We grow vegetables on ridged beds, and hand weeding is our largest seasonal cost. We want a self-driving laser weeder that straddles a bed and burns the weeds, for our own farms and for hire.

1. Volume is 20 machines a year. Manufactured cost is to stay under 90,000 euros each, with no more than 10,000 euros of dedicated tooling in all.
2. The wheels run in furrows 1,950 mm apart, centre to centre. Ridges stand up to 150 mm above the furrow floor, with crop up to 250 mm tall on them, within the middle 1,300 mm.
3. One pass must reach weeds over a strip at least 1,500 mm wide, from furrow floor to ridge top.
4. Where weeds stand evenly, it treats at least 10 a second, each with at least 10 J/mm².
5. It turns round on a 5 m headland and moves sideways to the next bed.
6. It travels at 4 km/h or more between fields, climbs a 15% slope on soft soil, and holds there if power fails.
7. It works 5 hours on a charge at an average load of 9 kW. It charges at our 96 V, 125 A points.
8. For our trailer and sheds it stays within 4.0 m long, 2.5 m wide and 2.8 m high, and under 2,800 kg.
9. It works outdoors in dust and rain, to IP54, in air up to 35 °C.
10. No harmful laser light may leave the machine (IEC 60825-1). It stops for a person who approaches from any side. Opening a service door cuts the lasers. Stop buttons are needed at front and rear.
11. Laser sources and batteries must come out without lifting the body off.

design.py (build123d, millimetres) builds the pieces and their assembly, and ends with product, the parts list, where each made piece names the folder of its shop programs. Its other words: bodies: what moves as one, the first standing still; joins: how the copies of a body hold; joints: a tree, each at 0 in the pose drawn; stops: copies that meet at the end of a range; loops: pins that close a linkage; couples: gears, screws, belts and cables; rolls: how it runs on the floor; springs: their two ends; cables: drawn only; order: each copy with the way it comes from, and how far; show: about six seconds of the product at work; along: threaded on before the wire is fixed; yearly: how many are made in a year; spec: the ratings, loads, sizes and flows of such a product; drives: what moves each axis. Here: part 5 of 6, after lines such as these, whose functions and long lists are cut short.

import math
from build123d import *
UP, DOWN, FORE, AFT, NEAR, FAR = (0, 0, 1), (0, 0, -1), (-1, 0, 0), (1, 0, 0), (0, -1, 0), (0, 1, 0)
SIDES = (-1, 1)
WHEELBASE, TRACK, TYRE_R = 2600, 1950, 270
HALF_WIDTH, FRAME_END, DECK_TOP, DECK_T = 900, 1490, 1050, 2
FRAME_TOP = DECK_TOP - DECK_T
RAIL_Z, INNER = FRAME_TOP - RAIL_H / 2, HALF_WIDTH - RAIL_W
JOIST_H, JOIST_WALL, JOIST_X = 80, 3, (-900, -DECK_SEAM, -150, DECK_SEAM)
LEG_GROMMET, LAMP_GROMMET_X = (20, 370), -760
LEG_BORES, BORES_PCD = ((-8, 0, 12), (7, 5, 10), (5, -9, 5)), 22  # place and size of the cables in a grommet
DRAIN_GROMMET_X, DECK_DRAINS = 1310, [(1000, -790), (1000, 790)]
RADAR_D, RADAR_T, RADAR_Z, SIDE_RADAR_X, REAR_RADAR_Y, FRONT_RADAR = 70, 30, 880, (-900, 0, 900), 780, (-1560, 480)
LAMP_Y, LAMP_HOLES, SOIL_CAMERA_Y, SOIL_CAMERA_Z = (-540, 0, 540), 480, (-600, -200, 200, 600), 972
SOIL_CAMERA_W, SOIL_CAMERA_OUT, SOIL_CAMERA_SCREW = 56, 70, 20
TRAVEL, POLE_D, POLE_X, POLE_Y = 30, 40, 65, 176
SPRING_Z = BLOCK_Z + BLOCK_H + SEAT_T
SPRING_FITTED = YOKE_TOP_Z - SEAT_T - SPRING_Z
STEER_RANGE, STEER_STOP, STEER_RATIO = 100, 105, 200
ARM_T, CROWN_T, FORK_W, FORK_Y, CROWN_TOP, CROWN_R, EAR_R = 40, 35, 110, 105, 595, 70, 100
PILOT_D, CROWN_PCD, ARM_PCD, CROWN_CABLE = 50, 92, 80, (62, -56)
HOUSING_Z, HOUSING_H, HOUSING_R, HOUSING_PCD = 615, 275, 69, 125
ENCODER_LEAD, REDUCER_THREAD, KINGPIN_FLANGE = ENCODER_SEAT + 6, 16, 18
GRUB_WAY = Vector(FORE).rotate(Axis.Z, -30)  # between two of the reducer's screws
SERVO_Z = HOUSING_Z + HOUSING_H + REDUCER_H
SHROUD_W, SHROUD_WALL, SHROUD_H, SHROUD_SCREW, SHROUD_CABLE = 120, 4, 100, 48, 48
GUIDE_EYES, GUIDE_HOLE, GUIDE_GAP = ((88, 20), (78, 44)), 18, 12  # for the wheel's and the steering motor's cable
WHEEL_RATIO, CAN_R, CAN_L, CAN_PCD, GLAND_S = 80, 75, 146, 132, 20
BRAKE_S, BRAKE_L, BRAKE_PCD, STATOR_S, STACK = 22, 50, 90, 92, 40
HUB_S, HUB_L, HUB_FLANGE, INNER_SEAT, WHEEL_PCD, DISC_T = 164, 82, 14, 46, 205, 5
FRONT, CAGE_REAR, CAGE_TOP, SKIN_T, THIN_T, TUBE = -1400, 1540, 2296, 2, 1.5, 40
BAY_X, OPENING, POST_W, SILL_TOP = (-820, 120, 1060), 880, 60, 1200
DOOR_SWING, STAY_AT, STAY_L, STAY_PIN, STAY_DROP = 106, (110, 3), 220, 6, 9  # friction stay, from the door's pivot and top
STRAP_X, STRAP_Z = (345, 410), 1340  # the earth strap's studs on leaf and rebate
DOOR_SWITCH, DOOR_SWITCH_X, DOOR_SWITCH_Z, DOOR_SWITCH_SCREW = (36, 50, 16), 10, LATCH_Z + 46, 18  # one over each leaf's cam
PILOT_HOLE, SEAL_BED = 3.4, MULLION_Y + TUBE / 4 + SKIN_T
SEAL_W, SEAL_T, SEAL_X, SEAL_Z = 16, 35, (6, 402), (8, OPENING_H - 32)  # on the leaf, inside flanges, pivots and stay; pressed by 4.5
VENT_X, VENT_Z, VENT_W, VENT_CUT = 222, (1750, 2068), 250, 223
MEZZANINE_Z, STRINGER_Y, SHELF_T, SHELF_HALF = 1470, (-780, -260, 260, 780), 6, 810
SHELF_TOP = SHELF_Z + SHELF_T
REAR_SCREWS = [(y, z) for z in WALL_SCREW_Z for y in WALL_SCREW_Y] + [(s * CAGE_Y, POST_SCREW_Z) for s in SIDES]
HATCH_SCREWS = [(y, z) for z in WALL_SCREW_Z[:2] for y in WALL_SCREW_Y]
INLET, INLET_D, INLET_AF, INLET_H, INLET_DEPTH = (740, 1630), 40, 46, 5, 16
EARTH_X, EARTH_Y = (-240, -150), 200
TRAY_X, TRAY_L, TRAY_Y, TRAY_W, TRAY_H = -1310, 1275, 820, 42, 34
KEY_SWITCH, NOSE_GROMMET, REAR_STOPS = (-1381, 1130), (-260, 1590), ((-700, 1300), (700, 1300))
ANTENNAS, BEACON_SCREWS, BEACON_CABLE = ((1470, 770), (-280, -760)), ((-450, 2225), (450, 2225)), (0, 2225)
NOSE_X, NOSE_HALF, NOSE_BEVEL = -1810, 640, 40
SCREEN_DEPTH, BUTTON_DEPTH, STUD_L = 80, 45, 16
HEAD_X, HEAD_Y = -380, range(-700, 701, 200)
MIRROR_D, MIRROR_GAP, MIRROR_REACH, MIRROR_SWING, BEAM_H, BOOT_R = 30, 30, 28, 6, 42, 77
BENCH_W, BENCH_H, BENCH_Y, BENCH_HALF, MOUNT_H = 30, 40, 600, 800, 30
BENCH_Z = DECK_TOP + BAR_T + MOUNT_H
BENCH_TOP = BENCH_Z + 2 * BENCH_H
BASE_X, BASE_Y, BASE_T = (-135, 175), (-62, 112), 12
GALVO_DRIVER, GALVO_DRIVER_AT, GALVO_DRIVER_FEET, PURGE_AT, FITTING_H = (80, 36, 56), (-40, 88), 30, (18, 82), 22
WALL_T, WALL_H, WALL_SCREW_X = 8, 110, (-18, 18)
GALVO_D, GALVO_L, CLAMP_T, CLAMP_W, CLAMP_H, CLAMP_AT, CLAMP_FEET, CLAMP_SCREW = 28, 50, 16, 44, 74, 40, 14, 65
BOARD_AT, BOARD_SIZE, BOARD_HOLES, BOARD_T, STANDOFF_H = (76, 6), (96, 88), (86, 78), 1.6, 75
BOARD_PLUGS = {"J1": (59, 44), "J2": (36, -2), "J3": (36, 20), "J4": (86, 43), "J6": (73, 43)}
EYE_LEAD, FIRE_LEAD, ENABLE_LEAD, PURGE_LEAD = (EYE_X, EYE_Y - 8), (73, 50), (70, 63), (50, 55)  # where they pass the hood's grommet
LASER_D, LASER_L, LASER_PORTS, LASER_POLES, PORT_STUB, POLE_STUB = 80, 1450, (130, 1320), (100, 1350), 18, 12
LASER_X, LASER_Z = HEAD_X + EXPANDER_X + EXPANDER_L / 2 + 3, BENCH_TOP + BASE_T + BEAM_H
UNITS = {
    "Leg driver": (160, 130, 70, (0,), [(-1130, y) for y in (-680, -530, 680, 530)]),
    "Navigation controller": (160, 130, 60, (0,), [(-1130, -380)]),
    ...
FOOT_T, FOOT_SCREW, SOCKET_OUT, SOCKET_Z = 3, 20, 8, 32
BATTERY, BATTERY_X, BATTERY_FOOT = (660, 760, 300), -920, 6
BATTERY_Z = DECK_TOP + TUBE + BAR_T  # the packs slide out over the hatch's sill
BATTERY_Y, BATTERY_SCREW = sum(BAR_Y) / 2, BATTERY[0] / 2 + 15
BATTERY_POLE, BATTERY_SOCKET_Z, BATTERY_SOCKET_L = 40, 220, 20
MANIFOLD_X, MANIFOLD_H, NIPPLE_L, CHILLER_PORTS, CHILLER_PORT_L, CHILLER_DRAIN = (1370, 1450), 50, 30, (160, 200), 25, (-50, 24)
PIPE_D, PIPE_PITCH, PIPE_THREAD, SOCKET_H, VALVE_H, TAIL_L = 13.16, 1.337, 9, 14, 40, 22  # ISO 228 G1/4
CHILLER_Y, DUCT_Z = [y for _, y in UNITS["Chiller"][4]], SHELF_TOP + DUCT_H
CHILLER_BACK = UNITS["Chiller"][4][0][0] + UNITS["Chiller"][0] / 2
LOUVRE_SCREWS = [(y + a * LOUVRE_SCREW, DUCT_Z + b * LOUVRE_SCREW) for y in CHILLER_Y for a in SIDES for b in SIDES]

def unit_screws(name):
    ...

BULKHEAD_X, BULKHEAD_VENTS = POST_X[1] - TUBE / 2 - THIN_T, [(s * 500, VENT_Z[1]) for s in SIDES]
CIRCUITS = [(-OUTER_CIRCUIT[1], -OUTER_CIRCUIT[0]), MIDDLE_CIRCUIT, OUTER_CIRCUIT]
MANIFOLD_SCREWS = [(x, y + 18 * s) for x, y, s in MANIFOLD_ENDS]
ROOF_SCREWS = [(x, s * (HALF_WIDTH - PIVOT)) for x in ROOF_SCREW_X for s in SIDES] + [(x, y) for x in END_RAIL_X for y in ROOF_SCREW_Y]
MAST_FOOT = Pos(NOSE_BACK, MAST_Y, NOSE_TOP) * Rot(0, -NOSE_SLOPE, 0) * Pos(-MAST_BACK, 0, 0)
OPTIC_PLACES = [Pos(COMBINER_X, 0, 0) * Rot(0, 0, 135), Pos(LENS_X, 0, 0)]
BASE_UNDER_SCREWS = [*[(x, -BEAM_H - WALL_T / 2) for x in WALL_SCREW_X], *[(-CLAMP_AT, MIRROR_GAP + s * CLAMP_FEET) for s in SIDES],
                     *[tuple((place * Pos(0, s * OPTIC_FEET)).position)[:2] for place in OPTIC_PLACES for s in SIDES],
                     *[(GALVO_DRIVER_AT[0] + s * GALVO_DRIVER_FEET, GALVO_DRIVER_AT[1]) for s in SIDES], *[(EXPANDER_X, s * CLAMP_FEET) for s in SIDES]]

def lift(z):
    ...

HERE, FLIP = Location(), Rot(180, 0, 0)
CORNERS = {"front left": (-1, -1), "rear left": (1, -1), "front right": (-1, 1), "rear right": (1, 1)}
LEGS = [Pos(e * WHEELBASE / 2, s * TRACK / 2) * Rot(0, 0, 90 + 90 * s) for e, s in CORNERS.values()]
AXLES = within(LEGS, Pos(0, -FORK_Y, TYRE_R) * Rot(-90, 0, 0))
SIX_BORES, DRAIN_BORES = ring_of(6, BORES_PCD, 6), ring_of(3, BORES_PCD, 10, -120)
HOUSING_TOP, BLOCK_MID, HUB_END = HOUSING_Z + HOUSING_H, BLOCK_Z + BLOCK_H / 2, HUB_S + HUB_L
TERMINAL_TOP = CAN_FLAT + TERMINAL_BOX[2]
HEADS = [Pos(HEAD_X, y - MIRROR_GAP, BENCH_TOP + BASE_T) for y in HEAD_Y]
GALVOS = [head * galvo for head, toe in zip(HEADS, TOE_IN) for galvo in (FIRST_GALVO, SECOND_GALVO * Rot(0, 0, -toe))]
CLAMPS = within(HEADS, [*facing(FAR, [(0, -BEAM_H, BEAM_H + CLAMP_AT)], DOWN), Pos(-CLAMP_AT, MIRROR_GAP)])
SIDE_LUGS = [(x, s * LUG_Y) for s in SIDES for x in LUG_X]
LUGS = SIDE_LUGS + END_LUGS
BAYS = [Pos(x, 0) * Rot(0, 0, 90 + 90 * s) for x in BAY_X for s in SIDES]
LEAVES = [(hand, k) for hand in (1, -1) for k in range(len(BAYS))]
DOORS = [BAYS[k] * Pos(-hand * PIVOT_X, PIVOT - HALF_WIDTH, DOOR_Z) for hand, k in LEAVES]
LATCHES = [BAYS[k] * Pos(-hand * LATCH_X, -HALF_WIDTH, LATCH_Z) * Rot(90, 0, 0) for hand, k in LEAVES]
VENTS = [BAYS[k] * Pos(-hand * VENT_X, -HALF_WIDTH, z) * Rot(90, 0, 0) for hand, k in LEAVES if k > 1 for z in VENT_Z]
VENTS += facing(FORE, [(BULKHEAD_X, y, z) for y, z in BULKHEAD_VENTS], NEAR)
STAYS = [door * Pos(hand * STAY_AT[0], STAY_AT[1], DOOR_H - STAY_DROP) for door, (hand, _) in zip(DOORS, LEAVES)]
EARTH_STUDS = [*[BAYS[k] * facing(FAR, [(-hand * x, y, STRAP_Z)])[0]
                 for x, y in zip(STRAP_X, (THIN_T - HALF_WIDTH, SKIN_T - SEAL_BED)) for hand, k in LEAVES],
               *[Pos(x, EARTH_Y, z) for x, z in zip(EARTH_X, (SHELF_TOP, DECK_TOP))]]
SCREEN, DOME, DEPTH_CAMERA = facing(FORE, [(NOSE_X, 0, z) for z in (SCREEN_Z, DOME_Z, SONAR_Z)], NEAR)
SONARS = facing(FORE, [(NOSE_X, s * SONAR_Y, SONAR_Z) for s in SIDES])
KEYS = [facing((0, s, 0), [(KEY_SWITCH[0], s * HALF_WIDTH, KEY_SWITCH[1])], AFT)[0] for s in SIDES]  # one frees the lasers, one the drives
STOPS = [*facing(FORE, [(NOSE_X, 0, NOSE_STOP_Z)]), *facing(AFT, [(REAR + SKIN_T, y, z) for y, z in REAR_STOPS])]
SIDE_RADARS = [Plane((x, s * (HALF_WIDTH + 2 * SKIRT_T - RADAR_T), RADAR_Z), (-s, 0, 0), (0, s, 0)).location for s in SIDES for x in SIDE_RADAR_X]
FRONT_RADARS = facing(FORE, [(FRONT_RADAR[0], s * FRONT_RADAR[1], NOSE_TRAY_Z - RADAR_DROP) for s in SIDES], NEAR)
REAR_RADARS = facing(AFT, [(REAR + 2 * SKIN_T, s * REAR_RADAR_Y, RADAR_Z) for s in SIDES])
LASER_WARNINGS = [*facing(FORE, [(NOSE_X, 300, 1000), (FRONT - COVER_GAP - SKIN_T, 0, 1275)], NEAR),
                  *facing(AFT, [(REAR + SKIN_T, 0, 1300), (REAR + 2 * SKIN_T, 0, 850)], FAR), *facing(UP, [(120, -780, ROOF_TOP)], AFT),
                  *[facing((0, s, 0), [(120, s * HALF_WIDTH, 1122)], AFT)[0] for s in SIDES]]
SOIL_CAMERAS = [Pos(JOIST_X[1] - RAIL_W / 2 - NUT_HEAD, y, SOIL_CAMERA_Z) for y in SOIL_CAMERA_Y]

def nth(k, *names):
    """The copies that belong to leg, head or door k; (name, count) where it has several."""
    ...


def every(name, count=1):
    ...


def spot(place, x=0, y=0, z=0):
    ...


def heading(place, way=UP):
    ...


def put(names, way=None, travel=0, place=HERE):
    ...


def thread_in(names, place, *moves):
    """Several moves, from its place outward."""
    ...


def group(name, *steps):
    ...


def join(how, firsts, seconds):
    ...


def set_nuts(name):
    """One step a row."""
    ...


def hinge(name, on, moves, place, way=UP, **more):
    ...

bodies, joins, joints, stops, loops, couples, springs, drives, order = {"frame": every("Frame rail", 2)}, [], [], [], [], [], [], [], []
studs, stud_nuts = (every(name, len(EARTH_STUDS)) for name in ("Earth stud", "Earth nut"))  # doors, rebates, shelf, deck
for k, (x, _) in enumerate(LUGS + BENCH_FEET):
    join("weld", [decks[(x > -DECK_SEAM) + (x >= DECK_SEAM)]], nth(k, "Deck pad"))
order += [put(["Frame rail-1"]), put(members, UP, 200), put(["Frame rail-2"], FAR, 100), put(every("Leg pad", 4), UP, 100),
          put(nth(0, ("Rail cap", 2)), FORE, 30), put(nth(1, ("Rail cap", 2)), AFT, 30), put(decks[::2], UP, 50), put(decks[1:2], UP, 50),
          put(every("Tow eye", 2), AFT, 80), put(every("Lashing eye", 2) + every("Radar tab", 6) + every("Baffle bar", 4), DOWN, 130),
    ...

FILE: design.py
for k, (corner, (end, side)) in enumerate(CORNERS.items()):
    leg, axle = LEGS[k], AXLES[k]

    def my(*names):
        return nth(k, *names)

    def on_leg(names, way, travel):
        return put(names, way, travel, leg)

    column, fork, wheel, steering_rotor, wheel_rotor = (f"{corner} {part}" for part in ("column", "fork", "wheel", "steering rotor", "wheel rotor"))
    pin_cups, pin_cones, hub_cups, hub_cones = (my((f"{name} bearing {ring} ring", 2)) for name in ("Kingpin", "Hub") for ring in ("outer", "inner"))
    bushes, buffers, cap_screws, grommets = my(("Guide bush", 4)), my(("Buffer", 2)), my(("Motor cap screw", 2)), my(("Guide grommet", 2))
    coils, sleeves, wipers, keys = my(("Coil spring", 2)), my(("Guide tube", 2)), my(("Pole wiper", 4)), my(("Kingpin key", 2))
    bodies[column] = pin_cups + bushes + cap_screws + grommets + sleeves + wipers + my(
        ("Spring washer", 2), ("Grease nipple", 2), ("Block dowel", 2), ("Block washer", 4), "Encoder set screw",
        "Housing gland", "Slide block", ("Block bolt", 4), "Stop sleeve", "Stop bolt", "Steering housing", "Kingpin seal", "Steering encoder", "Steering reducer case", "Cable guide",
        ("Steering reducer screw", 6), "Steering motor", ("Steering motor screw", 4), "Shroud floor", "Motor shroud", ("Shroud screw, thread lock", 2), "Motor cap")
    bodies[fork] = pin_cones + hub_cones + keys + my(
        "Kingpin tab washer", "Hub tab washer", "Terminal box", ("Terminal box screw", 4), "Wave washer", "Motor plug",
        "Kingpin", "Kingpin nut", "Steering encoder ring", "Steering reducer output", "Fork crown", "Fork arm", "Fork gusset", ("Crown bolt", 6),
        "Motor can", ("Arm bolt", 6), "Cable gland", "Tail bearing outer ring", "Wheel brake", "Wheel encoder", ("Brake screw", 3), "Wheel stator",
        "Rotor bearing outer ring", "Spindle", ("Spindle screw", 6), "Hub nut", "Hub reducer carrier", "Crown grommet")
    bodies[wheel] = hub_cups + my("Wheel hub", "Hub seal", "Hub reducer drum", ("Hub reducer screw", 6), "Rim", "Tyre", ("Wheel bolt", 5))
    bodies[steering_rotor] = my("Steering rotor", "Steering reducer input")
    bodies[wheel_rotor] = my("Rotor shaft", "Rotor hub", "Wheel rotor", "Brake disc", "Brake key", "Sun key", "Wheel encoder ring",
                             "Tail bearing inner ring", "Rotor bearing inner ring", "Hub reducer sun")

    joints.append({"name": f"{corner} spring", "type": "slide", "on": "frame", "moves": column, "at": spot(leg, POLE_X, POLE_Y, BLOCK_MID),
                   "axis": UP, "range": [-TRAVEL, TRAVEL]})
    hinge(f"{corner} steering", column, fork, leg * lift(BLOCK_MID), range=[-STEER_RANGE, STEER_RANGE])
    hinge(steering_rotor, column, steering_rotor, leg * lift(SERVO_Z))
    hinge(wheel, fork, wheel, axle * lift(HUB_S + INNER_SEAT), (0, 0, side))
    hinge(wheel_rotor, fork, wheel_rotor, axle * lift(STATOR_S), (0, 0, side))
    stops += [{"joint": f"{corner} spring", "at": s * TRAVEL, "between": [*my("Slide block"), buffer]} for s, buffer in zip(SIDES, buffers)]
    springs += [{"copy": coil, "from": [column, spot(leg, s * POLE_X, POLE_Y, SPRING_Z)],
                 "to": ["frame", spot(leg, s * POLE_X, POLE_Y, SPRING_Z + SPRING_FITTED)]} for s, coil in zip(SIDES, coils)]
    couples += [{"follows": steering_rotor, "drive": f"{corner} steering", "ratio": STEER_RATIO, "unit": True,
                 "between": my("Steering reducer input", "Steering reducer output")},
                {"follows": wheel_rotor, "drive": wheel, "ratio": -WHEEL_RATIO, "unit": True, "between": my("Hub reducer sun", "Hub reducer drum")}]
    drives += [{"joint": f"{corner} steering", "by": my("Steering motor", "Steering rotor"), "rated": 300, "peak": 400, "speed": 30, "brake": True},
               {"joint": wheel, "by": my("Wheel stator", "Wheel rotor"), "rated": 470, "peak": 700, "speed": 300, "brake": True}]

    join("weld", my("Leg pad"), nth(side > 0, "Frame rail") + nth(end > 0, "End member", "Leg member"))
    join("weld", my("Yoke top"), my("Yoke wall", "Yoke rib", "Buffer post"))
    join("weld", my("Yoke wall"), my("Yoke foot", "Yoke rib"))
    join("weld", my("Fork crown"), my("Fork arm", "Fork gusset"))
    join("weld", my("Fork arm"), my("Fork gusset"))
    join("weld", my("Shroud floor"), my("Motor shroud"))
    join("press", my("Slide block"), sleeves)
    for i, sleeve in enumerate(sleeves):
        join("press", [sleeve], bushes[2 * i:][:2] + wipers[2 * i:][:2])  # sold oversize, drawn as fitted
    join("press", my("Steering housing"), pin_cups + my("Kingpin seal", ("Block dowel", 2)))
    join("press", my("Wheel hub"), hub_cups + my("Hub seal"))
    join("press", my("Kingpin"), pin_cones[:1])  # the other cones slide, so that the nuts set the play
    join("press", my("Rotor shaft"), my("Rotor hub", "Tail bearing inner ring", "Rotor bearing inner ring"))
    join("press", my("Motor can"), my("Motor plug"))  # sold oversize, drawn as fitted
    for shaft, part in (("Spindle", "Hub reducer carrier"), ("Rotor shaft", "Hub reducer sun"), ("Steering rotor", "Steering reducer input")):
        join("press", my(shaft), my(part))  # a push fit: flats or a key drive it, and the closed reducer keeps it on
    join("glue", my("Kingpin"), my("Steering encoder ring"))
    join("glue", my("Rotor shaft"), my("Wheel encoder ring"))
    join("press", my("Rim"), my("Tyre"))  # levered over the rim and held by its air
    join("glue", my("Motor can"), my("Wheel stator"))
    join("glue", my("Rotor hub"), my("Wheel rotor"))

    rotor = group(f"{corner} rotor", put(my("Rotor shaft")), on_leg(my("Rotor hub"), NEAR, 150), on_leg(my("Wheel rotor"), NEAR, 150),
                  on_leg(my("Wheel encoder ring"), NEAR, 90), on_leg(my("Rotor bearing inner ring", "Rotor bearing outer ring"), FAR, 180),
                  on_leg(my("Brake key", "Sun key"), AFT, 60))
    hub = group(f"{corner} hub", put(my("Wheel hub")), on_leg([hub_cups[0], hub_cones[0]], NEAR, 60), on_leg(my("Hub seal"), NEAR, 30))
    drive = group(f"{corner} wheel drive", put(my("Motor can")), on_leg(my("Wave washer"), FAR, 160),
                  on_leg(my("Tail bearing inner ring", "Tail bearing outer ring"), FAR, 160),
                  on_leg(my("Wheel brake", "Brake disc"), FAR, 160), on_leg(my("Wheel encoder"), FAR, 100), on_leg(my(("Brake screw", 3)), FAR, 160),
                  on_leg(my("Wheel stator"), FAR, 90), on_leg(rotor, FAR, 160), on_leg(my("Motor plug"), NEAR, 30),
                  on_leg(my("Spindle"), FAR, 180), on_leg(my(("Spindle screw", 6)), FAR, 190),
                  on_leg(hub, FAR, 160), on_leg([hub_cups[1], hub_cones[1]], FAR, 110), on_leg(my("Hub tab washer"), FAR, 90), on_leg(my("Hub nut"), FAR, 90),
                  on_leg(my("Hub reducer drum", "Hub reducer carrier", "Hub reducer sun"), FAR, 80), on_leg(my(("Hub reducer screw", 6)), FAR, 130),
                  put(my("Terminal box"), UP, 70), put(my(("Terminal box screw", 4), "Cable gland"), UP, 70))
    fork_weldment = group(f"{corner} fork weldment", put(my("Fork crown")), put(my("Fork arm"), DOWN, 40), on_leg(my("Fork gusset"), FAR, 200),
                          put(my("Crown grommet"), UP, 50))
    shroud = group(f"{corner} shroud", put(my("Shroud floor")), put(my("Motor shroud"), UP, 30))
    guide = group(f"{corner} cable guide", put(my("Cable guide")), put(grommets, UP, 20))
    block = group(f"{corner} block", put(my("Slide block")), put(sleeves, UP, 180), put(bushes[::2], DOWN, 60), put(bushes[1::2], UP, 60),
                  put(wipers[::2], DOWN, 20), put(wipers[1::2], UP, 20), on_leg(my(("Grease nipple", 2)), NEAR, 110))
    steering = group(f"{corner} steering column", put(my("Steering housing")), put([pin_cups[0], pin_cones[0]], DOWN, 60), put(my("Kingpin seal"), DOWN, 30),
                     put(my("Kingpin"), DOWN, 370), put([pin_cups[1], pin_cones[1]], UP, 150), put(my("Kingpin tab washer"), UP, 120),
                     put(my("Kingpin nut"), UP, 120), put(my("Steering encoder", "Steering encoder ring"), UP, 110),
                     on_leg(keys[:1], AFT, 70), on_leg(keys[1:], FORE, 70), on_leg(my("Encoder set screw"), GRUB_WAY, 30),
                     put(my("Steering reducer case", "Steering reducer output", "Steering reducer input"), UP, 90), put(guide, UP, 150),
                     put(my(("Steering reducer screw", 6)), UP, 170), put(my("Steering motor", "Steering rotor"), UP, 60),
                     put(my(("Steering motor screw", 4)), UP, 160), put(shroud, UP, 150), put(my(("Shroud screw, thread lock", 2)), UP, 150),
                     put(my("Motor cap"), UP, 70), on_leg(cap_screws[:1], FORE, 30), on_leg(cap_screws[1:], AFT, 30),
                     on_leg(my("Housing gland", ("Block dowel", 2)), FAR, 60), on_leg(block, FAR, 40), on_leg(my(("Block washer", 4)), FAR, 30),
                     on_leg(my(("Block bolt", 4)), FAR, 200), put(my("Stop sleeve"), DOWN, 100), put(my("Stop bolt"), DOWN, 130),
                     put(fork_weldment, DOWN, 60), put(my(("Crown bolt", 6)), DOWN, 420),
                     *[put(names, UP, 400) for names in (my(("Spring washer", 2)), coils, my(("Spring seat", 2)))])
    tyre = group(f"{corner} tyre", put(my("Rim")), on_leg(my("Tyre"), NEAR, 150))
    whole = group(f"{corner} leg", put(my("Yoke top")), put(my("Buffer post"), DOWN, 40), put(my("Yoke wall"), DOWN, 150), on_leg(my("Yoke rib"), FAR, 120),
                  put(my("Yoke foot"), DOWN, 40), thread_in(buffers[:1], leg, (0, 0, 20), (0, -100, 0)),
                  thread_in(buffers[1:], leg, (0, 0, -20), (0, -100, 0)), on_leg(steering, NEAR, 150), put(my(("Guide pole", 2)), UP, 450),
                  put(my(("Pole washer", 2)), DOWN, 30), put(my(("Pole bolt, thread lock", 2)), DOWN, 60))
    order += [put(whole, DOWN, 300), put(my(("Leg bolt", 4)), DOWN, 480), on_leg(drive, FAR, 40), on_leg(my(("Arm bolt", 6)), NEAR, 70),
              on_leg(tyre, FAR, 330), on_leg(my(("Wheel bolt", 5)), FAR, 200)]

# What hangs under the frame
radars, radar_nuts = every("Safety radar", 10), every("Radar nut", 10)  # sides, front, rear
order += [put(every("Lamp bar", 6), DOWN, 80), put(every("Lamp screw, thread lock", 12), DOWN, 80)]
for k in range(len(SOIL_CAMERAS)):
    camera = group(f"soil camera {k + 1}", put(nth(k, "Soil camera bracket")), put(nth(k, "Soil camera"), DOWN, 30),
                   put(nth(k, ("Soil camera screw, thread lock", 2)), UP, 70))
    order += [put(camera, DOWN, 150), thread_in(nth(k, ("Bracket screw, thread lock", 2)), HERE, (-130, 0, 0), (0, 0, -300))]
for k, (s, name, end) in enumerate(zip(SIDES, ("Near", "Far"), ("Front", "Rear"))):
    join("weld", every(f"{name} leg guard"), nth(k, "Guard lid"))
    guard = group(f"{name} guard", put(every(f"{name} leg guard")), put(nth(k, "Guard lid"), UP, 30))
    join("glue", nth(k, "Skirt"), nth(k, "Skirt hem"))
    skirt = group(f"skirt {k + 1}", put(nth(k, "Skirt")), put(nth(k, "Skirt hem"), (0, s, 0), 30))
    order += [put(guard, FORE, 150), put(nth(k, ("Guard screw, thread lock", 4)), FORE, 30),
              *[put(names, (s, 0, 0), 30) for names in (every(f"{end} inner curtain"), nth(k, "Inner curtain strip"),
                                                        nth(k, ("Inner curtain screw, thread lock", 5)))],
              *[put(names, (-s, 0, 0), 30) for names in (every(f"{end} curtain"), nth(k, "Curtain strip"), nth(k, ("Curtain screw, thread lock", 5)))],
              put(skirt, UP, 1040), put(nth(k, "Skirt strip"), (0, s, 0), 250), put(nth(k, ("Skirt screw, thread lock", 7)), (0, s, 0), 250),
              put(nth(k, ("Safety radar", 3)), (0, s, 0), 250),
              *[put(nth(k, name), (0, -s, 0), 30) for name in (("Radar nut", 3), "Beam baffle", ("Baffle screw", 4))]]
tray = group("nose tray", put(every("Nose tray")), put(every("Tray tab", 2), DOWN, 30), *set_nuts("Tray rivet nut"),
             put(radars[6:8], FORE, 30), put(radar_nuts[6:8], AFT, 30))
order += [put(tray, FORE, 50), put(every("Tray screw, thread lock", 4), FORE, 320)]

# Optical bench and heads. Tubes, hoods and batteries go into the standing cabinet by the ways that they leave it for service.
serviced = []
order += [put(every("Bench mount", 4) + every("Beam boot", 8), UP, 350), put(every("Bench runner", 2), UP, 350),
          put(every("Bench screw", 4), UP, 350), put(every("Scanner beam", 2) + every("Saddle beam", 2), UP, 300),
          put(every("Beam screw", 8) + every("Scanner dowel", 16) + every("Tube saddle", 16), UP, 300)]
join("press", every("Scanner beam"), every("Scanner dowel", 16))
join("glue", every("Middle deck"), every("Beam boot", 8))
for k in range(len(HEADS)):
    clamps = []
    for i, name in ((2 * k, f"first mirror {k + 1}"), (2 * k + 1, f"second mirror {k + 1}")):
        bodies[name] = nth(i, "Galvo rotor", "Scan mirror")
        join("glue", nth(i, "Galvo rotor"), nth(i, "Scan mirror"))
        hinge(name, "frame", name, GALVOS[i], range=[-MIRROR_SWING, MIRROR_SWING])
        drives.append({"joint": name, "by": nth(i, "Galvanometer", "Galvo rotor"), "rated": 0.02, "peak": 0.06, "speed": 2400})
        join("clamp", nth(i, "Galvo clamp"), nth(i, "Galvanometer"))
        clamps.append(group(f"{name} clamp", put(nth(i, "Galvo clamp")), put(nth(i, "Galvanometer", "Galvo rotor"), DOWN, 70, GALVOS[i]),
                            put(nth(i, "Clamp screw"), FAR, 50, CLAMPS[i]), put(nth(i, "Scan mirror"), AFT, 80, GALVOS[i])))
    join("glue", nth(2 * k, "Optic mount"), nth(k, "Beam combiner"))  # bedded in silicone
    join("glue", nth(2 * k + 1, "Optic mount"), nth(k, "Focusing lens"))
    optics = [group(f"{name} {k + 1}", put(nth(2 * k + i, "Optic mount")), put(nth(k, name), AFT, 20, OPTIC_PLACES[i]))
              for i, name in enumerate(("Beam combiner", "Focusing lens"))]
    clamp, clamp_screw = nth(len(CLAMPS) + k, "Galvo clamp", "Clamp screw")
    join("clamp", [clamp], nth(k, "Beam expander"))
    optics.append(group(f"expander {k + 1}", put([clamp]), put(nth(k, "Beam expander"), AFT, 50), put([clamp_screw], FAR, 50)))
    head = group(f"scanner {k + 1}", put(nth(k, "Scanner base")), put(nth(k, "Scanner wall", "Camera bracket", "Galvo driver", "Purge fitting"), UP, 30),
                 *[put(part, UP, 130) for part in (*optics, clamps[1])], put(nth(k, ("Mount screw", len(BASE_UNDER_SCREWS)), "Purge nozzle"), DOWN, 40), put(clamps[0], UP, 130),
                 put(nth(k, ("Wall screw", 2)), NEAR, 40), put(nth(k, ("Camera foot screw, thread lock", 2), "Aiming camera", ("Standoff", 4)), UP, 140),
                 put(nth(k, ("Camera screw, thread lock", 2)), FAR, 60),
                 *[put(nth(k, name), DOWN, 30) for name in ("Window seal", "Exit window", "Window ring", ("Window screw, thread lock", 3))],
                 *[put(nth(k, name), UP, 150) for name in ("Scanner board", ("Board screw", 4))])
    liners = nth(k, ("Tube liner", 2))
    join("press", nth(k, "Laser tube"), liners)  # stretched over the glass and drawn as fitted
    tube = group(f"laser {k + 1}", put(nth(k, "Laser tube")), put(liners[:1], FORE, 400), put(liners[1:], AFT, 400))
    order += [put(head, UP, 250), put(nth(k, ("Base screw", 4)), UP, 250)]
    serviced += [thread_in(tube, HERE, (0, 0, 50), (1900, 0, 0)), put(nth(k, ("Tube strap", 2)), UP, 100), put(nth(k, ("Saddle screw", 4)), UP, 100),
                 thread_in(nth(k, "Scanner hood"), HERE, (0, 0, 125), (2100, 0, 0)), put(nth(k, "Hood grommet", ("Hood screw, thread lock", 2)), UP, 100)]

# The cabinet is welded aside and lowered over the deck by slings round its top rails.
long_rails, cross_rails, end_rails = every("Long rail", 6), every("Cross rail", 5), every("End rail", 6)
shelves, side_frames = nth(0, "Front shelf", "Middle shelf", "Rear shelf"), []
end_lugs = every("Cage lug", len(LUGS))[len(SIDE_LUGS):]
for k in range(len(SIDES)):
    posts, sills, mullions = every("Door post", 6)[k::2] + nth(k, "Corner post"), every("Sill", 6)[k::2], every("Mullion", 6)[k::2]
    join("weld", nth(k, "Long rail", "Top rail"), posts + nth(k, "Side skin"))
    join("weld", nth(k, "Long rail"), nth(k, ("Cage lug", 4)) + end_rails[::3])
    join("weld", [end_rails[3 - 3 * k]], end_lugs[2 * k:][:2])
    rebates, bosses = every("Rebate frame", 6)[k::2], [nth(i, ("Pivot boss", 2)) for i in range(k, len(LEAVES), 2)]
    uppers = [upper for _, upper in bosses] + every("Roof boss", 6)[k::2]
    join("weld", nth(k, "Top rail"), mullions + cross_rails[3:] + end_rails[2::3] + rebates + uppers)
    trays, rebate_studs = nth(k, ("Cable tray", 2)), studs[len(LEAVES) + k:2 * len(LEAVES):2]
    join("weld", trays[:1], cross_rails[:2])
    join("weld", trays[1:], [cross_rails[2], trays[0]])
    for i, rail in enumerate(cross_rails[:3] + end_rails[1:2]):
        join("weld", [posts[i]], [rail])
    for i, sill in enumerate(sills):
        join("weld", [sill], [*posts[i:i + 2], mullions[i], *[lower for lower, _ in bosses[i::3]]])
        join("weld", [rebates[i]], [*posts[i:i + 2], mullions[i], sill])
    side_frames.append(group(f"side frame {k + 1}", put(nth(k, "Long rail")), put(posts + nth(k, ("Cage lug", 4)), UP, 60), put(sills, FAR, 100),
                             put(mullions, FAR, 100), put(rebates, (0, SIDES[k], 0), 100), put(rebate_studs, FAR, 40, BAYS[k]),
                             put(nth(k, "Top rail"), UP, 60), put(uppers, UP, 60),
                             thread_in([lower for lower, _ in bosses], HERE, (0, 0, 60), (0, SIDES[k] * 60, 0))))
join("weld", long_rails[2:], cross_rails[:3] + end_rails[1::3] + shelves)
join("weld", every("Front wall"), end_rails[3:] + every("Side skin", 2) + every("Nose post", 2))
join("weld", every("Nose post", 2), end_rails[4:])
join("weld", shelves[1:2], studs[-2:-1])
join("glue", every("Front hatch"), every("Hatch gasket"))
join("press", every("Front wall"), every("Nose grommet"))
join("glue", every("Rear wall"), every("Rear gasket"))
join("glue", every("Middle roof"), every("Roof gasket"))
vents = [nth(k, "Vent grille", "Filter mat", "Vent fan") for k in range(len(VENTS))]
join("snap", every("Bulkhead"), [vent[0] for vent in vents[-2:]])
join("weld", every("Bulkhead"), [cross_rails[3], *nth(1, ("Door post", 2))])
join("weld", every("Nose skin"), nth(0, "Near nose cheek", "Far nose cheek"))
sensor_nuts, switch_nuts = every("Sensor nut", 5), every("Switch nut", 5)
warnings = every("Laser warning", len(LASER_WARNINGS))
for cover, warning in zip(("Nose skin-1", "Front hatch-1", "Rear wall-1", "Apron-1", "Middle roof-1", "Side skin-1", "Side skin-2"), warnings):
    join("glue", [cover], [warning])
stop_buttons = [nth(k, "Emergency stop button", "Emergency stop head") for k in range(len(STOPS))]
cheeks = []
for k, name in enumerate(("Near nose cheek", "Far nose cheek")):
    join("weld", every(name), nth(k, ("Nose weld nut", 4)))
    cheeks.append(group(f"cheek {k + 1}", put(every(name)), put(nth(k, ("Nose weld nut", 4)), FORE, 20)))
join("weld", every("Nose skin"), every("Front weld nut", 6))
nose = group("nose", put(every("Nose skin")), put(every("Front weld nut", 6), AFT, 450), put(cheeks[0], NEAR, 80), put(cheeks[1], FAR, 80),
             put(nth(0, "Dome camera", "Dome lens"), FORE, 40), put(nth(0, "Depth camera", ("Ultrasonic sensor", 2)), FORE, 120),
             put(stop_buttons[0], FORE, 150), put(every("Radio mast"), UP, 40, MAST_FOOT), put(sensor_nuts[:4] + switch_nuts[:1], AFT, 450),
             put(sensor_nuts[4:], DOWN, 40, MAST_FOOT), put(nth(0, "Display case", "Display face"), FORE, 200),
             put(every("Display screw, thread lock", 6), FORE, 100), put(warnings[:1], FORE, 40))
cabinet = group("cabinet", put(side_frames[0]), put(cross_rails + end_rails[:4] + end_rails[5:], FAR, 80), put(side_frames[1], FAR, 80),
                put(long_rails[2:], FORE, 3000), put(end_rails[4:5], FORE, 80), put(end_lugs, DOWN, 30),
                put(every("Cable tray", 4)[::2], FORE, 1500), put(every("Cable tray", 4)[1::2], AFT, 1700),
                put(shelves, UP, 60), put(every("Bulkhead"), FORE, 60), put(studs[-2:-1], UP, 30),
                put(["Side skin-1"], NEAR, 40), put(["Side skin-2"], FAR, 40), put(every("Nose post", 2), FORE, 60), put(every("Front wall"), FORE, 40),
                *set_nuts("Cage rivet nut"), *set_nuts("Hatch rivet nut"), put(stud_nuts[-2:-1], UP, 30),
                put(every("Loom grommet", 2), FORE, 30), *[put(vent, FORE, 110) for vent in vents[-2:]],
                put(nth(0, "Nose grommet", "Charging inlet"), FORE, 40), put(every("Inlet nut"), AFT, 40),
                put(["Key switch-1"], NEAR, 40), put(["Key switch-2"], FAR, 40),
                put(warnings[5:6], NEAR, 40), put(warnings[6:], FAR, 40),
                put(switch_nuts[3:4], FAR, 40), put(switch_nuts[4:], NEAR, 40))
hatch = group("hatch", put(every("Front hatch")), put(every("Hatch gasket"), AFT, 20), put(warnings[1:2], FORE, 30))
order += [put(cabinet, UP, 900), put(every("Lug bolt", len(LUGS)), UP, 50), *serviced,
          put(every("Battery", 2), FORE, 1250), thread_in(every("Battery bolt, thread lock", 4), HERE, (0, 0, 40), (-300, 0, 0)),
          *[thread_in(nth(k, ("Battery bolt, thread lock", 2)), HERE, (0, 0, 150), (0, 800 * s, 0)) for k, s in enumerate(SIDES, 2)],
          thread_in(hatch, HERE, (-8, 0, 0), (0, 0, 10), (-100, 0, 0)), put(every("Hatch screw, thread lock", len(HATCH_SCREWS)), FORE, 40),
          put(nose, FORE, 400), put(every("Nose screw, thread lock", 8), AFT, 60),
          *[put(nth(k, "Cheek screw, thread lock"), (0, s, 0), 30) for k, s in enumerate(SIDES)],
          put(nth(0, *[(name, len(unit[4])) for name, unit in UNITS.items() if name != "Chiller"]), UP, 50), put(every("Chiller", 3), AFT, 950)]
for k, manifolds in enumerate(zip(every("Manifold", 4)[::2], every("Middle manifold", 2), every("Manifold", 4)[1::2])):
    for i, (pipe, (start, end)) in enumerate(zip(manifolds, CIRCUITS), len(CIRCUITS) * k):
        branches = [n for n, y in enumerate(HEAD_Y) if start < y < end]
        feet, sockets = nth(i, ("Manifold foot", 2)), [nth(k, ("Weld socket", len(HEAD_Y)))[n] for n in branches]
        join("weld", [pipe], feet + sockets + nth(i, "Hose nipple"))
        order.append(thread_in(group(f"manifold {i + 1}", put([pipe]), put(sockets, DOWN, 30), put(nth(i, "Hose nipple"), UP, 30),
                                     put(feet[:1], NEAR, 30), put(feet[1:], FAR, 30),
                                     put([nth(n, ("Shut-off valve", "Flow switch")[k])[0] for n in branches], DOWN, 60)), HERE, (0, 0, 60), (300, 0, 0)))
weld_nuts = every("Rear weld nut", len(BEACON_SCREWS) + len(LOUVRE_SCREWS))
join("weld", every("Rear wall"), weld_nuts)
join("glue", every("Rear wall"), every("Chiller duct", 3))
rear = group("rear wall", put(every("Rear wall")), put(weld_nuts, FORE, 20), put(every("Rear gasket"), FORE, 20),
             put(stop_buttons[1], AFT, 70), put(stop_buttons[2], AFT, 70), put(switch_nuts[1:3], FORE, 70), put(every("Chiller duct", 3), FORE, 70),
             put(every("Exhaust louvre", 3), AFT, 50), put(every("Louvre screw, thread lock", len(LOUVRE_SCREWS)), AFT, 60),
             put(warnings[2:3], AFT, 30))
apron = group("apron", put(every("Apron")), put(radars[8:], AFT, 30), put(radar_nuts[8:], FORE, 70), put(warnings[3:4], AFT, 30))
order += [put(every("Unit screw, thread lock", len(sum(map(unit_screws, UNITS), MANIFOLD_SCREWS))), UP, 30), put(rear, AFT, 80),
          put(apron, AFT, 150), put(every("Rear screw, thread lock", len(REAR_SCREWS)), AFT, 60)]

# Doors
VENTED = [k for k, (_, bay) in enumerate(LEAVES) if bay > 1]
for k, leaf in enumerate(nth(0, ("Left door", 2), ("Left vent door", 4), ("Right door", 2), ("Right vent door", 4))):
    (hand, bay), door, latch, stay = LEAVES[k], f"door {k + 1}", f"latch {k + 1}", f"stay {k + 1}"
    bushes, pivots, on_rebate, (seal,) = nth(k, ("Pivot bush", 2)), nth(k, ("Pivot screw", 2)), k + len(LEAVES), nth(k, "Door seal")
    pair = vents[2 * VENTED.index(k):][:2] if k in VENTED else []  # both fans blow in; the air leaves through the chillers
    join("snap", [leaf], [vent[0] for vent in pair])
    join("press", [leaf], bushes)  # their flanges lie trapped between leaf and cage
    join("weld", [leaf], [studs[k]])
    join("glue", [leaf], [seal])
    join("weld", nth(bay, "Rebate frame"), [studs[on_rebate]])
    order += [thread_in([stud_nuts[on_rebate]], BAYS[bay], (0, 20, 0), (60 * hand, 0, 0), (0, -120, 0)),
              *[thread_in(names, BAYS[bay], (0, 30, 0), (0, 0, 800)) for names in (nth(k, "Door switch"), nth(k, ("Mullion screw", 2)))]]
    bodies[door] = [leaf, seal, *bushes, studs[k], stud_nuts[k], *nth(k, "Latch case", "Latch nut"), *sum(pair, [])]
    bodies[latch], bodies[stay] = nth(k, "Latch handle", "Latch cam"), nth(k, "Stay arm")
    hinge(door, "frame", door, DOORS[k], (0, 0, -hand), range=[0, DOOR_SWING], after={latch: 90}, holds_by=nth(k, "Stay foot", "Stay arm"))
    hinge(latch, door, latch, LATCHES[k], (0, 0, -hand), range=[0, 90], holds_by=nth(k, "Latch case", "Latch handle"))
    hinge(stay, "frame", stay, STAYS[k], (0, 0, -hand))
    loops.append({"between": [door, stay], "type": "slot", "at": spot(STAYS[k], hand * STAY_L, 0, STAY_DROP - THIN_T / 2), "axis": UP, "along": AFT})
    stops.append({"joint": door, "at": DOOR_SWING, "between": [leaf, *nth(k, "Stay arm")]})
    fitted = group(f"leaf {k + 1}", put([leaf]), put([studs[k]], FAR, 40, BAYS[bay]), put(bushes[:1], DOWN, 20), put(bushes[1:], UP, 20),
                   put(nth(k, "Latch case", "Latch handle"), UP, 70, LATCHES[k]), put(nth(k, "Latch nut"), DOWN, 70, LATCHES[k]),
                   put([stud_nuts[k]], FAR, 40, BAYS[bay]), thread_in(nth(k, "Stay foot", "Stay arm"), BAYS[bay], (0, 0, -10), (0, 80, 0)),
                   put([seal], FAR, 80, BAYS[bay]), *[put(vent, UP, 110, LATCHES[k]) for vent in pair])
    order += [put(fitted, NEAR, 150, BAYS[bay]), thread_in(nth(k, "Latch cam"), BAYS[bay], (0, 30, 0), (0, 0, 800)),
              put(nth(k, ("Stay screw, thread lock", 2)), FAR, 40, BAYS[bay]),
              *[thread_in([pivot], BAYS[bay], (0, 0, rise), (50 * hand, 0, 0), (0, 70, 0), (0, 0, 900))  # past the hollow seal
                for pivot, rise in zip(pivots, (360, -70))]]

join("weld", every("Middle roof"), nth(0, "Front roof", "Rear roof"))
roof = group("roof", put(every("Middle roof")), put(nth(0, "Front roof", "Rear roof"), UP, 50), put(every("Roof gasket"), DOWN, 50),
             put(every("Satellite antenna", 2), UP, 40), put(every("Antenna nut", 2), DOWN, 50), put(warnings[4:5], UP, 40))
order += [put(roof, UP, 250), put(every("Roof screw, thread lock", len(ROOF_SCREWS)), UP, 250),
          put(every("Warning bar"), AFT, 60), put(every("Warning bar screw, nylon patch", 2), AFT, 90)]


# ---- Cables and hoses
# 96 V, 250 A: both batteries (35 mm2 each), main fuse, two contactors in series and distributor (70 mm2); from there 4 x 40 A to the leg drivers
# (2 x 6 mm2) and 160 A to the inverter (35 mm2). The branch fuses lie behind the main fuse (70 mm2): 40 A for the converter (2 x 6 mm2), and 125 A
# for the charging inlet (35 mm2), which the third contactor keeps dead until its pilot contact closes; the pilot also bars the drives.
# 24 V, 125 A, of which 100 are drawn at most: converter, fuse block (25 mm2); from there computers, switch, controllers, scanners, lamps, fans,
# blower, display and warning bar.
# The leg drivers take CAN and the 24 V for their logic from the navigation controller, cables 8. Safe torque off and the 24 V that holds all
# brakes open come from the safety controller alone, cables 6.
# 230 V, 52 A: inverter, breaker box (3 x 16 mm2); from there eight laser supplies (28 kV, 30 mA to each tube) and three chillers, each with its earth core.
# Earth, 6 mm2: breaker box, a stud on the cage, one on the frame, the bench, and a strap to each door. Screwed covers lie bare on their nuts.
# Wheel motor, brake and encoder: first axis of the leg's driver, hybrid cable 12 (4 x 4 mm2) to the terminal box. Steering motor, brake and encoder:
# second axis, hybrid cable 10 (4 x 1.5 mm2). Kingpin encoder: the same driver, cable 5.
# Galvanometers: their head's servo driver, which takes 24 V and a command with a return of its own from J2 and J3 of the board, cables 4.
# Cameras: PoE from the switch. Ultrasonic sensors, the radars' bus, door and key switches, the chillers' flow switches and stop buttons: two channels
# each on the safety controller, which drops both contactors, the brakes, the laser contactor and each scanner's enable line (J6, cables 4).
# Each tube's flow switch holds off its own laser supply, cables 4. Fans: fuse block, cables 5.
# The coolant is water with 30% glycol; it runs from the valves on the front manifolds through the tubes to the flow switches on the rear ones.
# Plugs, ring lugs, the silicone caps on the tubes' poles, ties and hose clamps are drawn as the cables' ends

cables = []
POWER, SIGNAL, NETWORK, SHEATH, HOSE, EARTH = "orange rubber", "grey rubber", "green rubber", "black rubber", "blue rubber", "yellow rubber"
LOOM_Z, TRAY_Z, LOOM_Y = SHELF_TOP + SOCKET_Z, MEZZANINE_Z - TUBE / 2 - TRAY_H + 8, STRINGER_Y[2]
LEAD_Z, HOSE_Z = 1330, (1420, 1380)  # over the laser tubes
VALVE_Z = SHELF_TOP + MANIFOLD_H - TUBE / 2 - SOCKET_H - VALVE_H
LANES = (-1340, -970, -425, -295, 125, 530)  # the gaps between the rows of units, from the front


def cable(d, finish, *way):
    """Straight runs from corner to corner with round bends. A body's name stands before its corners; between two bodies the cable hangs free."""
    stretches, through = [("frame", [])], []
    for item in way:
        corners = stretches[-1][1]
        if isinstance(item, str):
            stretches.append((item, []))
        elif not corners or (Vector(item) - corners[-1]).length > 0.1:
            corners.append(Vector(item))
    for body, corners in filter(all, stretches):
        runs = [b - a for a, b in zip(corners, corners[1:])]
        needs = [0, *[max(4.5 * d * math.tan(math.radians(a.get_angle(b)) / 2), 2 * d) for a, b in zip(runs, runs[1:])], 0]
        room = [min(1, (run.length - 1) / max(a + b, 1)) for run, a, b in zip(runs, needs, needs[1:])]
        cuts = [0, *[need * min(a, b) for need, a, b in zip(needs[1:], room, room[1:])], 0]
        for k, along in enumerate(run.normalized() for run in runs):
            through += [[body, spot(Pos(at)), heading(HERE, along)] for at in (corners[k] + along * cuts[k], corners[k + 1] - along * cuts[k + 1])]
    cables.append({"d": d, "finish": finish, "through": through})

def socket(name, end, lane, dy=0, dz=0, k=0):
    """From a unit's socket at that end out into the lane."""
    length, *_, spots = UNITS[name]
    x, y = spots[k]
    return [(x + end * (length / 2 + SOCKET_OUT), y + dy, LOOM_Z + dz), (LANES[lane], y + dy, LOOM_Z + dz)]


def into(*where, **more):
    return socket(*where, **more)[::-1]


for k, s in enumerate(SIDES):
    for dy, d, end in ((-BATTERY_POLE, 12, into("Main fuse", -1, 0, -22, 11 * s)), (BATTERY_POLE, 12, into("Main fuse", -1, 0, 22, 11 * s)),
                       (0, 6, into("Navigation controller", -1, 0, 40 + 10 * s))):
        y, z = s * BATTERY_Y + dy, BATTERY_Z + BATTERY_SOCKET_Z
        cable(d, POWER if dy else SIGNAL, (BATTERY_X - BATTERY[0] / 2 - BATTERY_SOCKET_L, y, z), (LANES[0], y, z), (LANES[0], y, end[0][2]), *end)
cable(16, POWER, *socket("Main fuse", 1, 1, 0, 11), *into("Contactor", 1, 1, 20, 11))
cable(16, POWER, *socket("Contactor", -1, 0, -20), *into("Contactor", -1, 0, 20, k=1))
cable(16, POWER, *socket("Contactor", 1, 1, 0, 11, 1), *into("Power distributor", 1, 1, 0, 11))
cable(16, POWER, *socket("Main fuse", 1, 1, 25, -11), *into("Power distributor", 1, 1, -25, -11))
for s in SIDES:
    cable(16, POWER, *socket("Main fuse", 1, 1, -25, 11 * s), *into("Branch fuse", 1, 1, -14, 11 * s))
cable(12, POWER, *socket("Branch fuse", 1, 1, 14, -11), *into("Converter", 1, 1, 30, -11))
cable(12, POWER, *socket("Branch fuse", 1, 1, 14, 11), *into("Contactor", 1, 1, 0, 11, 2))
for k, (end, side) in enumerate(CORNERS.values()):
    cable(12, POWER, *socket("Power distributor", -1, 0, 25 * side, 11 * end), *into("Leg driver", -1, 0, -40 * side, 11 * end, k))
for dy, dz, d, finish, end in ((-5, 8, 12, POWER, into("Contactor", -1, 0, k=2)), (-5, -8, 12, POWER, into("Branch fuse", -1, 0)),
                               (10, 0, 5, SIGNAL, [(LANES[0], -LOOM_Y, LOOM_Z - 8), (LANES[1], -LOOM_Y, LOOM_Z - 8), *into("Safety controller", -1, 1, 20, -8)])):
    y, z = INLET[0] + dy, INLET[1] + dz
    cable(d, finish, (FRONT + INLET_DEPTH, y, z), (LANES[0] + 15, y, z), (LANES[0] + 15, end[0][1] + 200, z), *end)
for dz in (-4, 12):
    cable(12, POWER, *socket("Power distributor", 1, 1, 20, dz)[:1], (LANES[1] - 35, 200, LOOM_Z + dz), (LANES[1] + 35, LOOM_Y, LOOM_Z + dz),
          (LANES[3], LOOM_Y, LOOM_Z + dz), *into("Inverter", -1, 3, 0, dz))
    cable(10, SHEATH, *socket("Converter", 1, 1, -30, dz), *into("Fuse block", -1, 1, 35, dz))
for dz, finish in ((-11, EARTH), (0, SHEATH), (11, SHEATH)):
    cable(9, finish, *socket("Inverter", 1, 4, 0, dz), *into("Breaker box", 1, 4, 110, dz))
for k, s in enumerate(SIDES):
    cable(8, SHEATH, *socket("Fuse block", -1, 1, 10 * s, 12), *into("Vision computer", -1, 1, 40, 12, k))
    cable(6, NETWORK, *socket("Network switch", -1, 1, 80 * s), *into("Vision computer", -1, 1, k=k))
for k in range(3):
    cable(5, SIGNAL, *socket("Safety controller", -1, 1, 20 + 10 * k, -14), *into("Contactor", 1, 1, 0, -14, k))
cable(8, SHEATH, *socket("Fuse block", -1, 1, -35, 12), *into("Network switch", -1, 1, 40, 12))
cable(8, SHEATH, *socket("Fuse block", -1, 1, -22, 12), *into("Safety controller", -1, 1, 35, 12))
cable(8, SHEATH, *socket("Fuse block", -1, 1, 22, 12), *into("Navigation controller", 1, 1, 50, 12))
cable(6, NETWORK, *socket("Network switch", -1, 1, -65), *into("Navigation controller", 1, 1, 50))
cable(6, NETWORK, *socket("Network switch", -1, 1, 60, -14), *into("Fuse block", -1, 1, -20, -14))
cable(6, SIGNAL, *socket("Safety controller", -1, 1, -35, -14), *into("Navigation controller", 1, 1, 50, -14))
for first, last, dy in (("Safety controller", "Breaker box", 20), ("Fuse block", "Purge blower", -20)):
    cable(6, SIGNAL, *socket(first, 1, 2, 40, -8), (LANES[2], dy - LOOM_Y, LOOM_Z - 8), (LANES[3], dy - LOOM_Y, LOOM_Z - 8), *into(last, -1, 3, 100, -8))

for k, (corner, (end, side)) in enumerate(CORNERS.items()):
    def at(u, v, z):
        """From the steering axis: u toward the middle of the machine, v inboard."""
        return (end * (WHEELBASE / 2 - u), side * (TRACK / 2 - v), z)

    def to_driver(bore, z, dy):
        """Round the yoke, up through the deck, and on to the driver."""
        u, v = LEG_BORES[bore][0] - LEG_GROMMET[0], LEG_BORES[bore][1] + LEG_GROMMET[1]
        way = [at(152, 160, z - 30), at(152, 240, z), at(152, v, z), at(u, v, z)]
        if end < 0:
            last, low, y = into("Leg driver", -1, 0, dy, k=k), BATTERY_Z - 9, side * (TRAY_Y + 10)  # under and beside the battery's way out
            return [*way, at(u, v, low), (at(u, v, z)[0], y, low), (LANES[0], y, TRAY_Z), (LANES[0], y, LOOM_Z), *last]
        y = side * (TRAY_Y + 3) + dy / 4
        return [*way, at(u, v, TRAY_Z), (at(u, v, z)[0], y, TRAY_Z), (LANES[1], y, TRAY_Z), (LANES[1], y, LOOM_Z), *into("Leg driver", 1, 1, dy, k=k)]

    column, gland, lead = f"{corner} column", GLAND_S - FORK_Y, HOUSING_Z + ENCODER_LEAD
    cable(12, SHEATH, f"{corner} fork", at(0, gland, TYRE_R + TERMINAL_TOP - 9), at(0, gland, 420), at(52, -92, 462), at(CROWN_CABLE[0], -88, 505),
          at(*CROWN_CABLE, 540), at(*CROWN_CABLE, 615), at(76, -62, 640),
          column, at(88, -45, 975), at(*GUIDE_EYES[0], 975), at(*GUIDE_EYES[0], 800), at(98, 40, 770), "frame", *to_driver(0, 790, 0))
    cable(10, SHEATH, column, at(SHROUD_CABLE, SHROUD_CABLE, SERVO_Z + 40), at(SHROUD_CABLE, SHROUD_CABLE, 1000), at(*GUIDE_EYES[1], 930),
          at(*GUIDE_EYES[1], 830), at(90, 58, 805), "frame", *to_driver(1, 820, 30 * side))
    cable(5, SHEATH, column, at(0, 56, lead), at(0, 112, lead), at(50, 112, lead), at(75, 105, lead - 35), "frame", *to_driver(2, 850, 50 * side))

for k, y in enumerate(HEAD_Y):
    def on_head(x, y, z):
        return spot(HEADS[k], x, y, z)

    def from_board(plug, z):
        return [on_head(*BOARD_PLUGS[plug], STANDOFF_H + BOARD_T), on_head(*BOARD_PLUGS[plug], z)]

    def down_on_driver(dx, z):
        return [on_head(GALVO_DRIVER_AT[0] + dx, GALVO_DRIVER_AT[1], height) for height in (z, GALVO_DRIVER[2])]

    def down_on_tube(x, z, stub):
        return [(LASER_X + x, y - MIRROR_GAP, z), (LASER_X + x, y - MIRROR_GAP, LASER_Z + LASER_D / 2 + stub)]

    over, fan_out = TRAY_Z - BENCH_TOP - BASE_T - 20, y / 20
    cable(6, SIGNAL, *from_board("J1", over), (LANES[2], y, TRAY_Z - 20), (LANES[2], y, LOOM_Z), *into("Fuse block", 1, 2, fan_out))
    cable(5, NETWORK, on_head(*EYE_LEAD, BEAM_H + 20), on_head(*EYE_LEAD, over + 15), (LANES[2], y + 10, TRAY_Z - 5),
          (LANES[2], y + 10, LOOM_Z + 8), *into("Network switch", 1, 2, fan_out, 8))
    cable(4, SIGNAL, *from_board("J2", WALL_H), *down_on_driver(14, WALL_H))
    cable(4, SIGNAL, *from_board("J3", WALL_H), *down_on_driver(30, WALL_H))
    cable(4, SIGNAL, on_head(-GALVO_D / 2, 0, WALL_H), on_head(GALVO_DRIVER_AT[0] - 10, 0, WALL_H), *down_on_driver(-10, WALL_H))
    cable(4, SIGNAL, *[on_head(GALVO_DRIVER_AT[0] - 30, MIRROR_GAP, z) for z in (BEAM_H + GALVO_D / 2, 90)], *down_on_driver(-30, 90))
    cable(4, SIGNAL, *from_board("J6", 92), on_head(*ENABLE_LEAD, 115), on_head(*ENABLE_LEAD, over + 25), (LANES[2], y - 12, TRAY_Z + 5),
          (LANES[2], y - 12, LOOM_Z - 16), *into("Safety controller", 1, 2, fan_out, -16))
    cable(4, SIGNAL, *from_board("J4", 95), on_head(*FIRE_LEAD, 115), on_head(*FIRE_LEAD, over), (LANES[5], y + 10, TRAY_Z - 20),
          *into("Laser supply", 1, 5, 10, k=k))
    cable(8, HOSE, on_head(*PURGE_AT, 8), on_head(*PURGE_AT, 62), on_head(*PURGE_LEAD, 110), on_head(*PURGE_LEAD, over - 20),
          (LANES[3], y, MEZZANINE_Z), (LANES[3], y, LOOM_Z + 12), *into("Purge blower", -1, 3, -75 + fan_out, 12))
    for pole, dy, finish in zip(LASER_POLES, (0, -10), (SHEATH, "red rubber")):
        cable(6, finish, *socket("Laser supply", 1, 5, dy, k=k), (LANES[5], y + dy, LEAD_Z), *down_on_tube(pole, LEAD_Z, POLE_STUB))
    for x, port, z in zip(MANIFOLD_X[::-1], LASER_PORTS, HOSE_Z):
        cable(12, HOSE, (x, y, VALVE_Z - TAIL_L), (x, y, z), *down_on_tube(port, z, PORT_STUB))
    z, beside = VALVE_Z + 6, y + math.copysign(35, y)
    cable(4, SIGNAL, (MANIFOLD_X[1] - 18, y, z), (MANIFOLD_X[1] - 35, y, z), (MANIFOLD_X[0], beside, z), (LANES[5], beside, z),
          *into("Laser supply", 1, 5, beside - y, k=k))
for k, (y, gap) in enumerate(zip(CHILLER_Y, (-400, 0, 400))):
    face = socket("Chiller", -1, 5, k=k)[0][0]
    cable(10, SHEATH, *socket("Breaker box", 1, 4, gap / 20 - 60, -12), (LANES[4], gap, LOOM_Z - 12), (face, gap, LOOM_Z - 12))
    cable(5, SIGNAL, (face, gap, LOOM_Z + 12), (LANES[4], gap, LOOM_Z + 12), (LANES[4], 8 * k - LOOM_Y, LOOM_Z + 12),
          (LANES[2], 8 * k - LOOM_Y, LOOM_Z + 12), *into("Safety controller", 1, 2, 10 * k - 10))
    for i, x in enumerate(MANIFOLD_X):
        z = SHELF_TOP + CHILLER_PORTS[i]
        cable(12, HOSE, (CHILLER_BACK + CHILLER_PORT_L, y, z), (x, y, z), (x, y, SHELF_TOP + MANIFOLD_H + TUBE / 2 + NIPPLE_L))
    (dx, dy, d), port = DRAIN_BORES[k], (y + CHILLER_DRAIN[0], SHELF_TOP + CHILLER_DRAIN[1])
    cable(d, HOSE, (CHILLER_BACK + CHILLER_PORT_L, *port), (DRAIN_GROMMET_X + 15, *port), (DRAIN_GROMMET_X + 15, port[0], SILL_TOP),
          (DRAIN_GROMMET_X + dx, dy, DECK_TOP + 70), (DRAIN_GROMMET_X + dx, dy, RAIL_Z))
for k, y in enumerate(HEAD_Y):
    cable(8, SHEATH, *socket("Breaker box", 1, 4, 30 + y / 10), *into("Laser supply", -1, 4, k=k))

# Through the nose's grommet: six cables round the display's
NOSE_Y, NOSE_Z = NOSE_GROMMET
MAST_PLUG = spot(MAST_FOOT, z=-STUD_L)
cable(10, SHEATH, *socket("Fuse block", -1, 1), (LANES[1], NOSE_Y, LOOM_Z), (LANES[0], NOSE_Y, NOSE_Z), (NOSE_X + SCREEN_DEPTH, NOSE_Y, NOSE_Z))
for (dy, dz, _), (finish, start, *end) in zip(SIX_BORES, (
        (NETWORK, socket("Network switch", -1, 1, -40), DOME, STUD_L), (NETWORK, socket("Network switch", -1, 1, -25), DEPTH_CAMERA, STUD_L),
        (SIGNAL, socket("Safety controller", -1, 1, -10), SONARS[0], STUD_L), (SHEATH, socket("Navigation controller", 1, 1, 20)),
        (SIGNAL, socket("Safety controller", -1, 1), SONARS[1], STUD_L), (SIGNAL, socket("Safety controller", -1, 1, 10), STOPS[0], BUTTON_DEPTH))):
    plug = spot(end[0], z=-end[1]) if end else MAST_PLUG
    x, y, z = NOSE_X + 200 if end else plug[0], NOSE_Y + dy, NOSE_Z + dz
    cable(6, finish, *start, (LANES[1], y, LOOM_Z), (LANES[0], y, z), (x, y, z), (x, plug[1], plug[2] if end else z), plug)

# Under the deck
for place, bore in zip(SOIL_CAMERAS, (4, 5, 1, 2)):
    dx, dy, _ = SIX_BORES[bore]
    _, y, z = plug = spot(place, -SOIL_CAMERA_OUT - SOIL_CAMERA_W / 2, 0, -30)
    x = LAMP_GROMMET_X + dx
    cable(6, NETWORK, plug, (LAMP_GROMMET_X - 40, y, z), (x, dy, z), (x, dy, TRAY_Z + dx), (LANES[2], dy, TRAY_Z + dx),
          (LANES[2], dy, LOOM_Z - 10), *into("Network switch", 1, 2, math.copysign(65, y) + y / 30, -10))
for x, s in zip(JOIST_X, SIDES):
    z, riser = FRAME_TOP - JOIST_H - 20, LAMP_GROMMET_X + s * BORES_PCD / 2
    cable(6, SHEATH, (x - 22 * s, 0, z), (riser, 0, z), (riser, 0, TRAY_Z + 25), (LANES[2], 10 * s, TRAY_Z + 25), (LANES[2], 10 * s, LOOM_Z - 8),
          *into("Fuse block", 1, 2, 10 * s, -8))
    for a, b in zip(LAMP_Y, LAMP_Y[1:]):
        cable(6, SHEATH, (x, a + LAMP_HOLES / 2 - 15, z), (x, b - LAMP_HOLES / 2 + 15, z))

# The radars' bus runs from sensor to sensor, and from the near side up to the safety controller.
RADAR_LANE, RADAR_PASS = INNER - 5, FRONT_RADAR[1]
for k, s in enumerate(SIDES):
    front, *row, back = (spot(place, z=-STUD_L) for place in (FRONT_RADARS[k], *SIDE_RADARS[3 * k:][:3], REAR_RADARS[k]))
    for a, b in zip(row, row[1:]):
        cable(5, SIGNAL, a, (a[0], s * RADAR_LANE, RADAR_Z), (b[0], s * RADAR_LANE, RADAR_Z), b)
    cable(5, SIGNAL, front, (FRONT, *front[1:]), (FRONT, s * RADAR_PASS, RADAR_Z), (row[0][0], s * RADAR_PASS, RADAR_Z), row[0])
    cable(5, SIGNAL, back, (FRAME_END, *back[1:]), (FRAME_END, s * RADAR_PASS, RADAR_Z), (row[-1][0], s * RADAR_PASS, RADAR_Z), row[-1])
cable(5, SIGNAL, *[spot(place, z=-STUD_L - out) for place, outs in zip(FRONT_RADARS, ((0, 30), (30, 0))) for out in outs])
cable(5, SIGNAL, spot(SIDE_RADARS[0], z=-STUD_L), *[(x, -RADAR_LANE, RADAR_Z) for x in (SIDE_RADAR_X[0], LAMP_GROMMET_X)], (LAMP_GROMMET_X, 0, RADAR_Z),
      (LAMP_GROMMET_X, 0, TRAY_Z + 15), (LANES[2], 0, TRAY_Z + 15), (LANES[2], 0, LOOM_Z + 6), *into("Safety controller", 1, 2, 25, 6))


def by_tray(x, y, name, dy, dz):
    """Along a tray and up beside the shelves."""
    return [(x, y, TRAY_Z + 12), (LANES[2], y, TRAY_Z + 12), (LANES[2], y, LOOM_Z + dz), *into(name, 1, 2, dy, dz)]


for place, dy in zip(KEYS, (-20, 20)):
    x, y, z = plug = spot(place, z=-STUD_L)
    riser = math.copysign(TRAY_Y, y)
    cable(6, SIGNAL, plug, (x, riser, z), (LANES[0], riser, TRAY_Z), (LANES[0], riser, LOOM_Z - 14), (LANES[0], dy - LOOM_Y, LOOM_Z - 14),
          (LANES[1], dy - LOOM_Y, LOOM_Z - 14), *into("Safety controller", -1, 1, dy / 2, -14))
for place, s in zip(STOPS[1:], SIDES):
    x, y, z = plug = spot(place, z=-BUTTON_DEPTH)
    cable(6, SIGNAL, plug, (x - 60, y, z), *by_tray(TRAY_X + 2 * TRAY_L + 40, s * (TRAY_Y - 6), "Safety controller", 35 * s, 14))
for k, (hand, bay) in enumerate(LEAVES):
    def in_bay(x, y, *z):
        return (*spot(BAYS[bay], -hand * x, -y)[:2], *z)

    cable(5, SIGNAL, *[in_bay(x, TRAY_Y + 14, DOOR_SWITCH_Z) for x in (DOOR_SWITCH_X + DOOR_SWITCH[0] - 8, 90)],
          *by_tray(*in_bay(90, TRAY_Y + 14), "Safety controller", 5 * k - 27.5, 18))
    # The earth strap hangs in a loop round the rebate's edge.
    on_leaf, on_rebate, sag = HALF_WIDTH - THIN_T - 2, SEAL_BED - SKIN_T - 2, STRAP_Z - 100
    cable(4, EARTH, f"door {k + 1}", in_bay(STRAP_X[0], on_leaf, STRAP_Z - 3), in_bay(STRAP_X[0], on_leaf - 4, STRAP_Z - 25),
          "frame", in_bay(STRAP_X[0], on_rebate - 20, sag + 20), in_bay(STRAP_X[0], on_rebate - 24, sag), in_bay(STRAP_X[1], on_rebate - 10, sag),
          in_bay(STRAP_X[1], on_rebate, STRAP_Z - 3))
    if k not in VENTED:
        continue
    cable(5, SHEATH, f"door {k + 1}", *[in_bay(VENT_X, HALF_WIDTH - 40, z - 90 * s) for z, s in zip(VENT_Z, SIDES)])
    x = SEAL_X[1] - SEAL_W - 26
    cable(5, SHEATH, f"door {k + 1}", in_bay(VENT_X + 90, HALF_WIDTH - 45, VENT_Z[0]), *[in_bay(x, HALF_WIDTH - 45, z) for z in (VENT_Z[0], 1700)],
          "frame", in_bay(x, TRAY_Y + 10, MEZZANINE_Z + 20), *by_tray(*in_bay(x, TRAY_Y + 10), "Fuse block", 10 * VENTED.index(k) - 35, 14))
for (y, z), s in zip(BULKHEAD_VENTS, SIDES):
    x = BULKHEAD_X + 40
    cable(5, SHEATH, (x, y - 90 * s, z), (x, s * LOOM_Y, z), (x, s * LOOM_Y, LOOM_Z + 30), (LANES[2], s * LOOM_Y, LOOM_Z + 30), *into("Fuse block", 1, 2, 25 * s, -14))

(CAGE_STUD, FRAME_STUD), BENCH_LUG = [spot(place, z=2) for place in EARTH_STUDS[-2:]], (JOIST_X[2], BENCH_Y - 6.5, BENCH_Z + BENCH_H + 2)
cable(4, EARTH, *socket("Breaker box", -1, 3, 70), (LANES[3], *CAGE_STUD[1:]), Vector(CAGE_STUD) - Vector(3, 0))
cable(4, EARTH, Vector(CAGE_STUD) + Vector(3, 0), *[(EARTH_X[1] - 35, *stud_at[1:]) for stud_at in (CAGE_STUD, FRAME_STUD)], Vector(FRAME_STUD) - Vector(3, 0))
cable(4, EARTH, Vector(FRAME_STUD) + Vector(0, 3), (EARTH_X[1], BENCH_Y - 60, FRAME_STUD[2]), (EARTH_X[1], BENCH_Y - 60, BENCH_LUG[2]), BENCH_LUG)

# Under the roof
UNDER_ROOF = CAGE_TOP - TUBE - 6
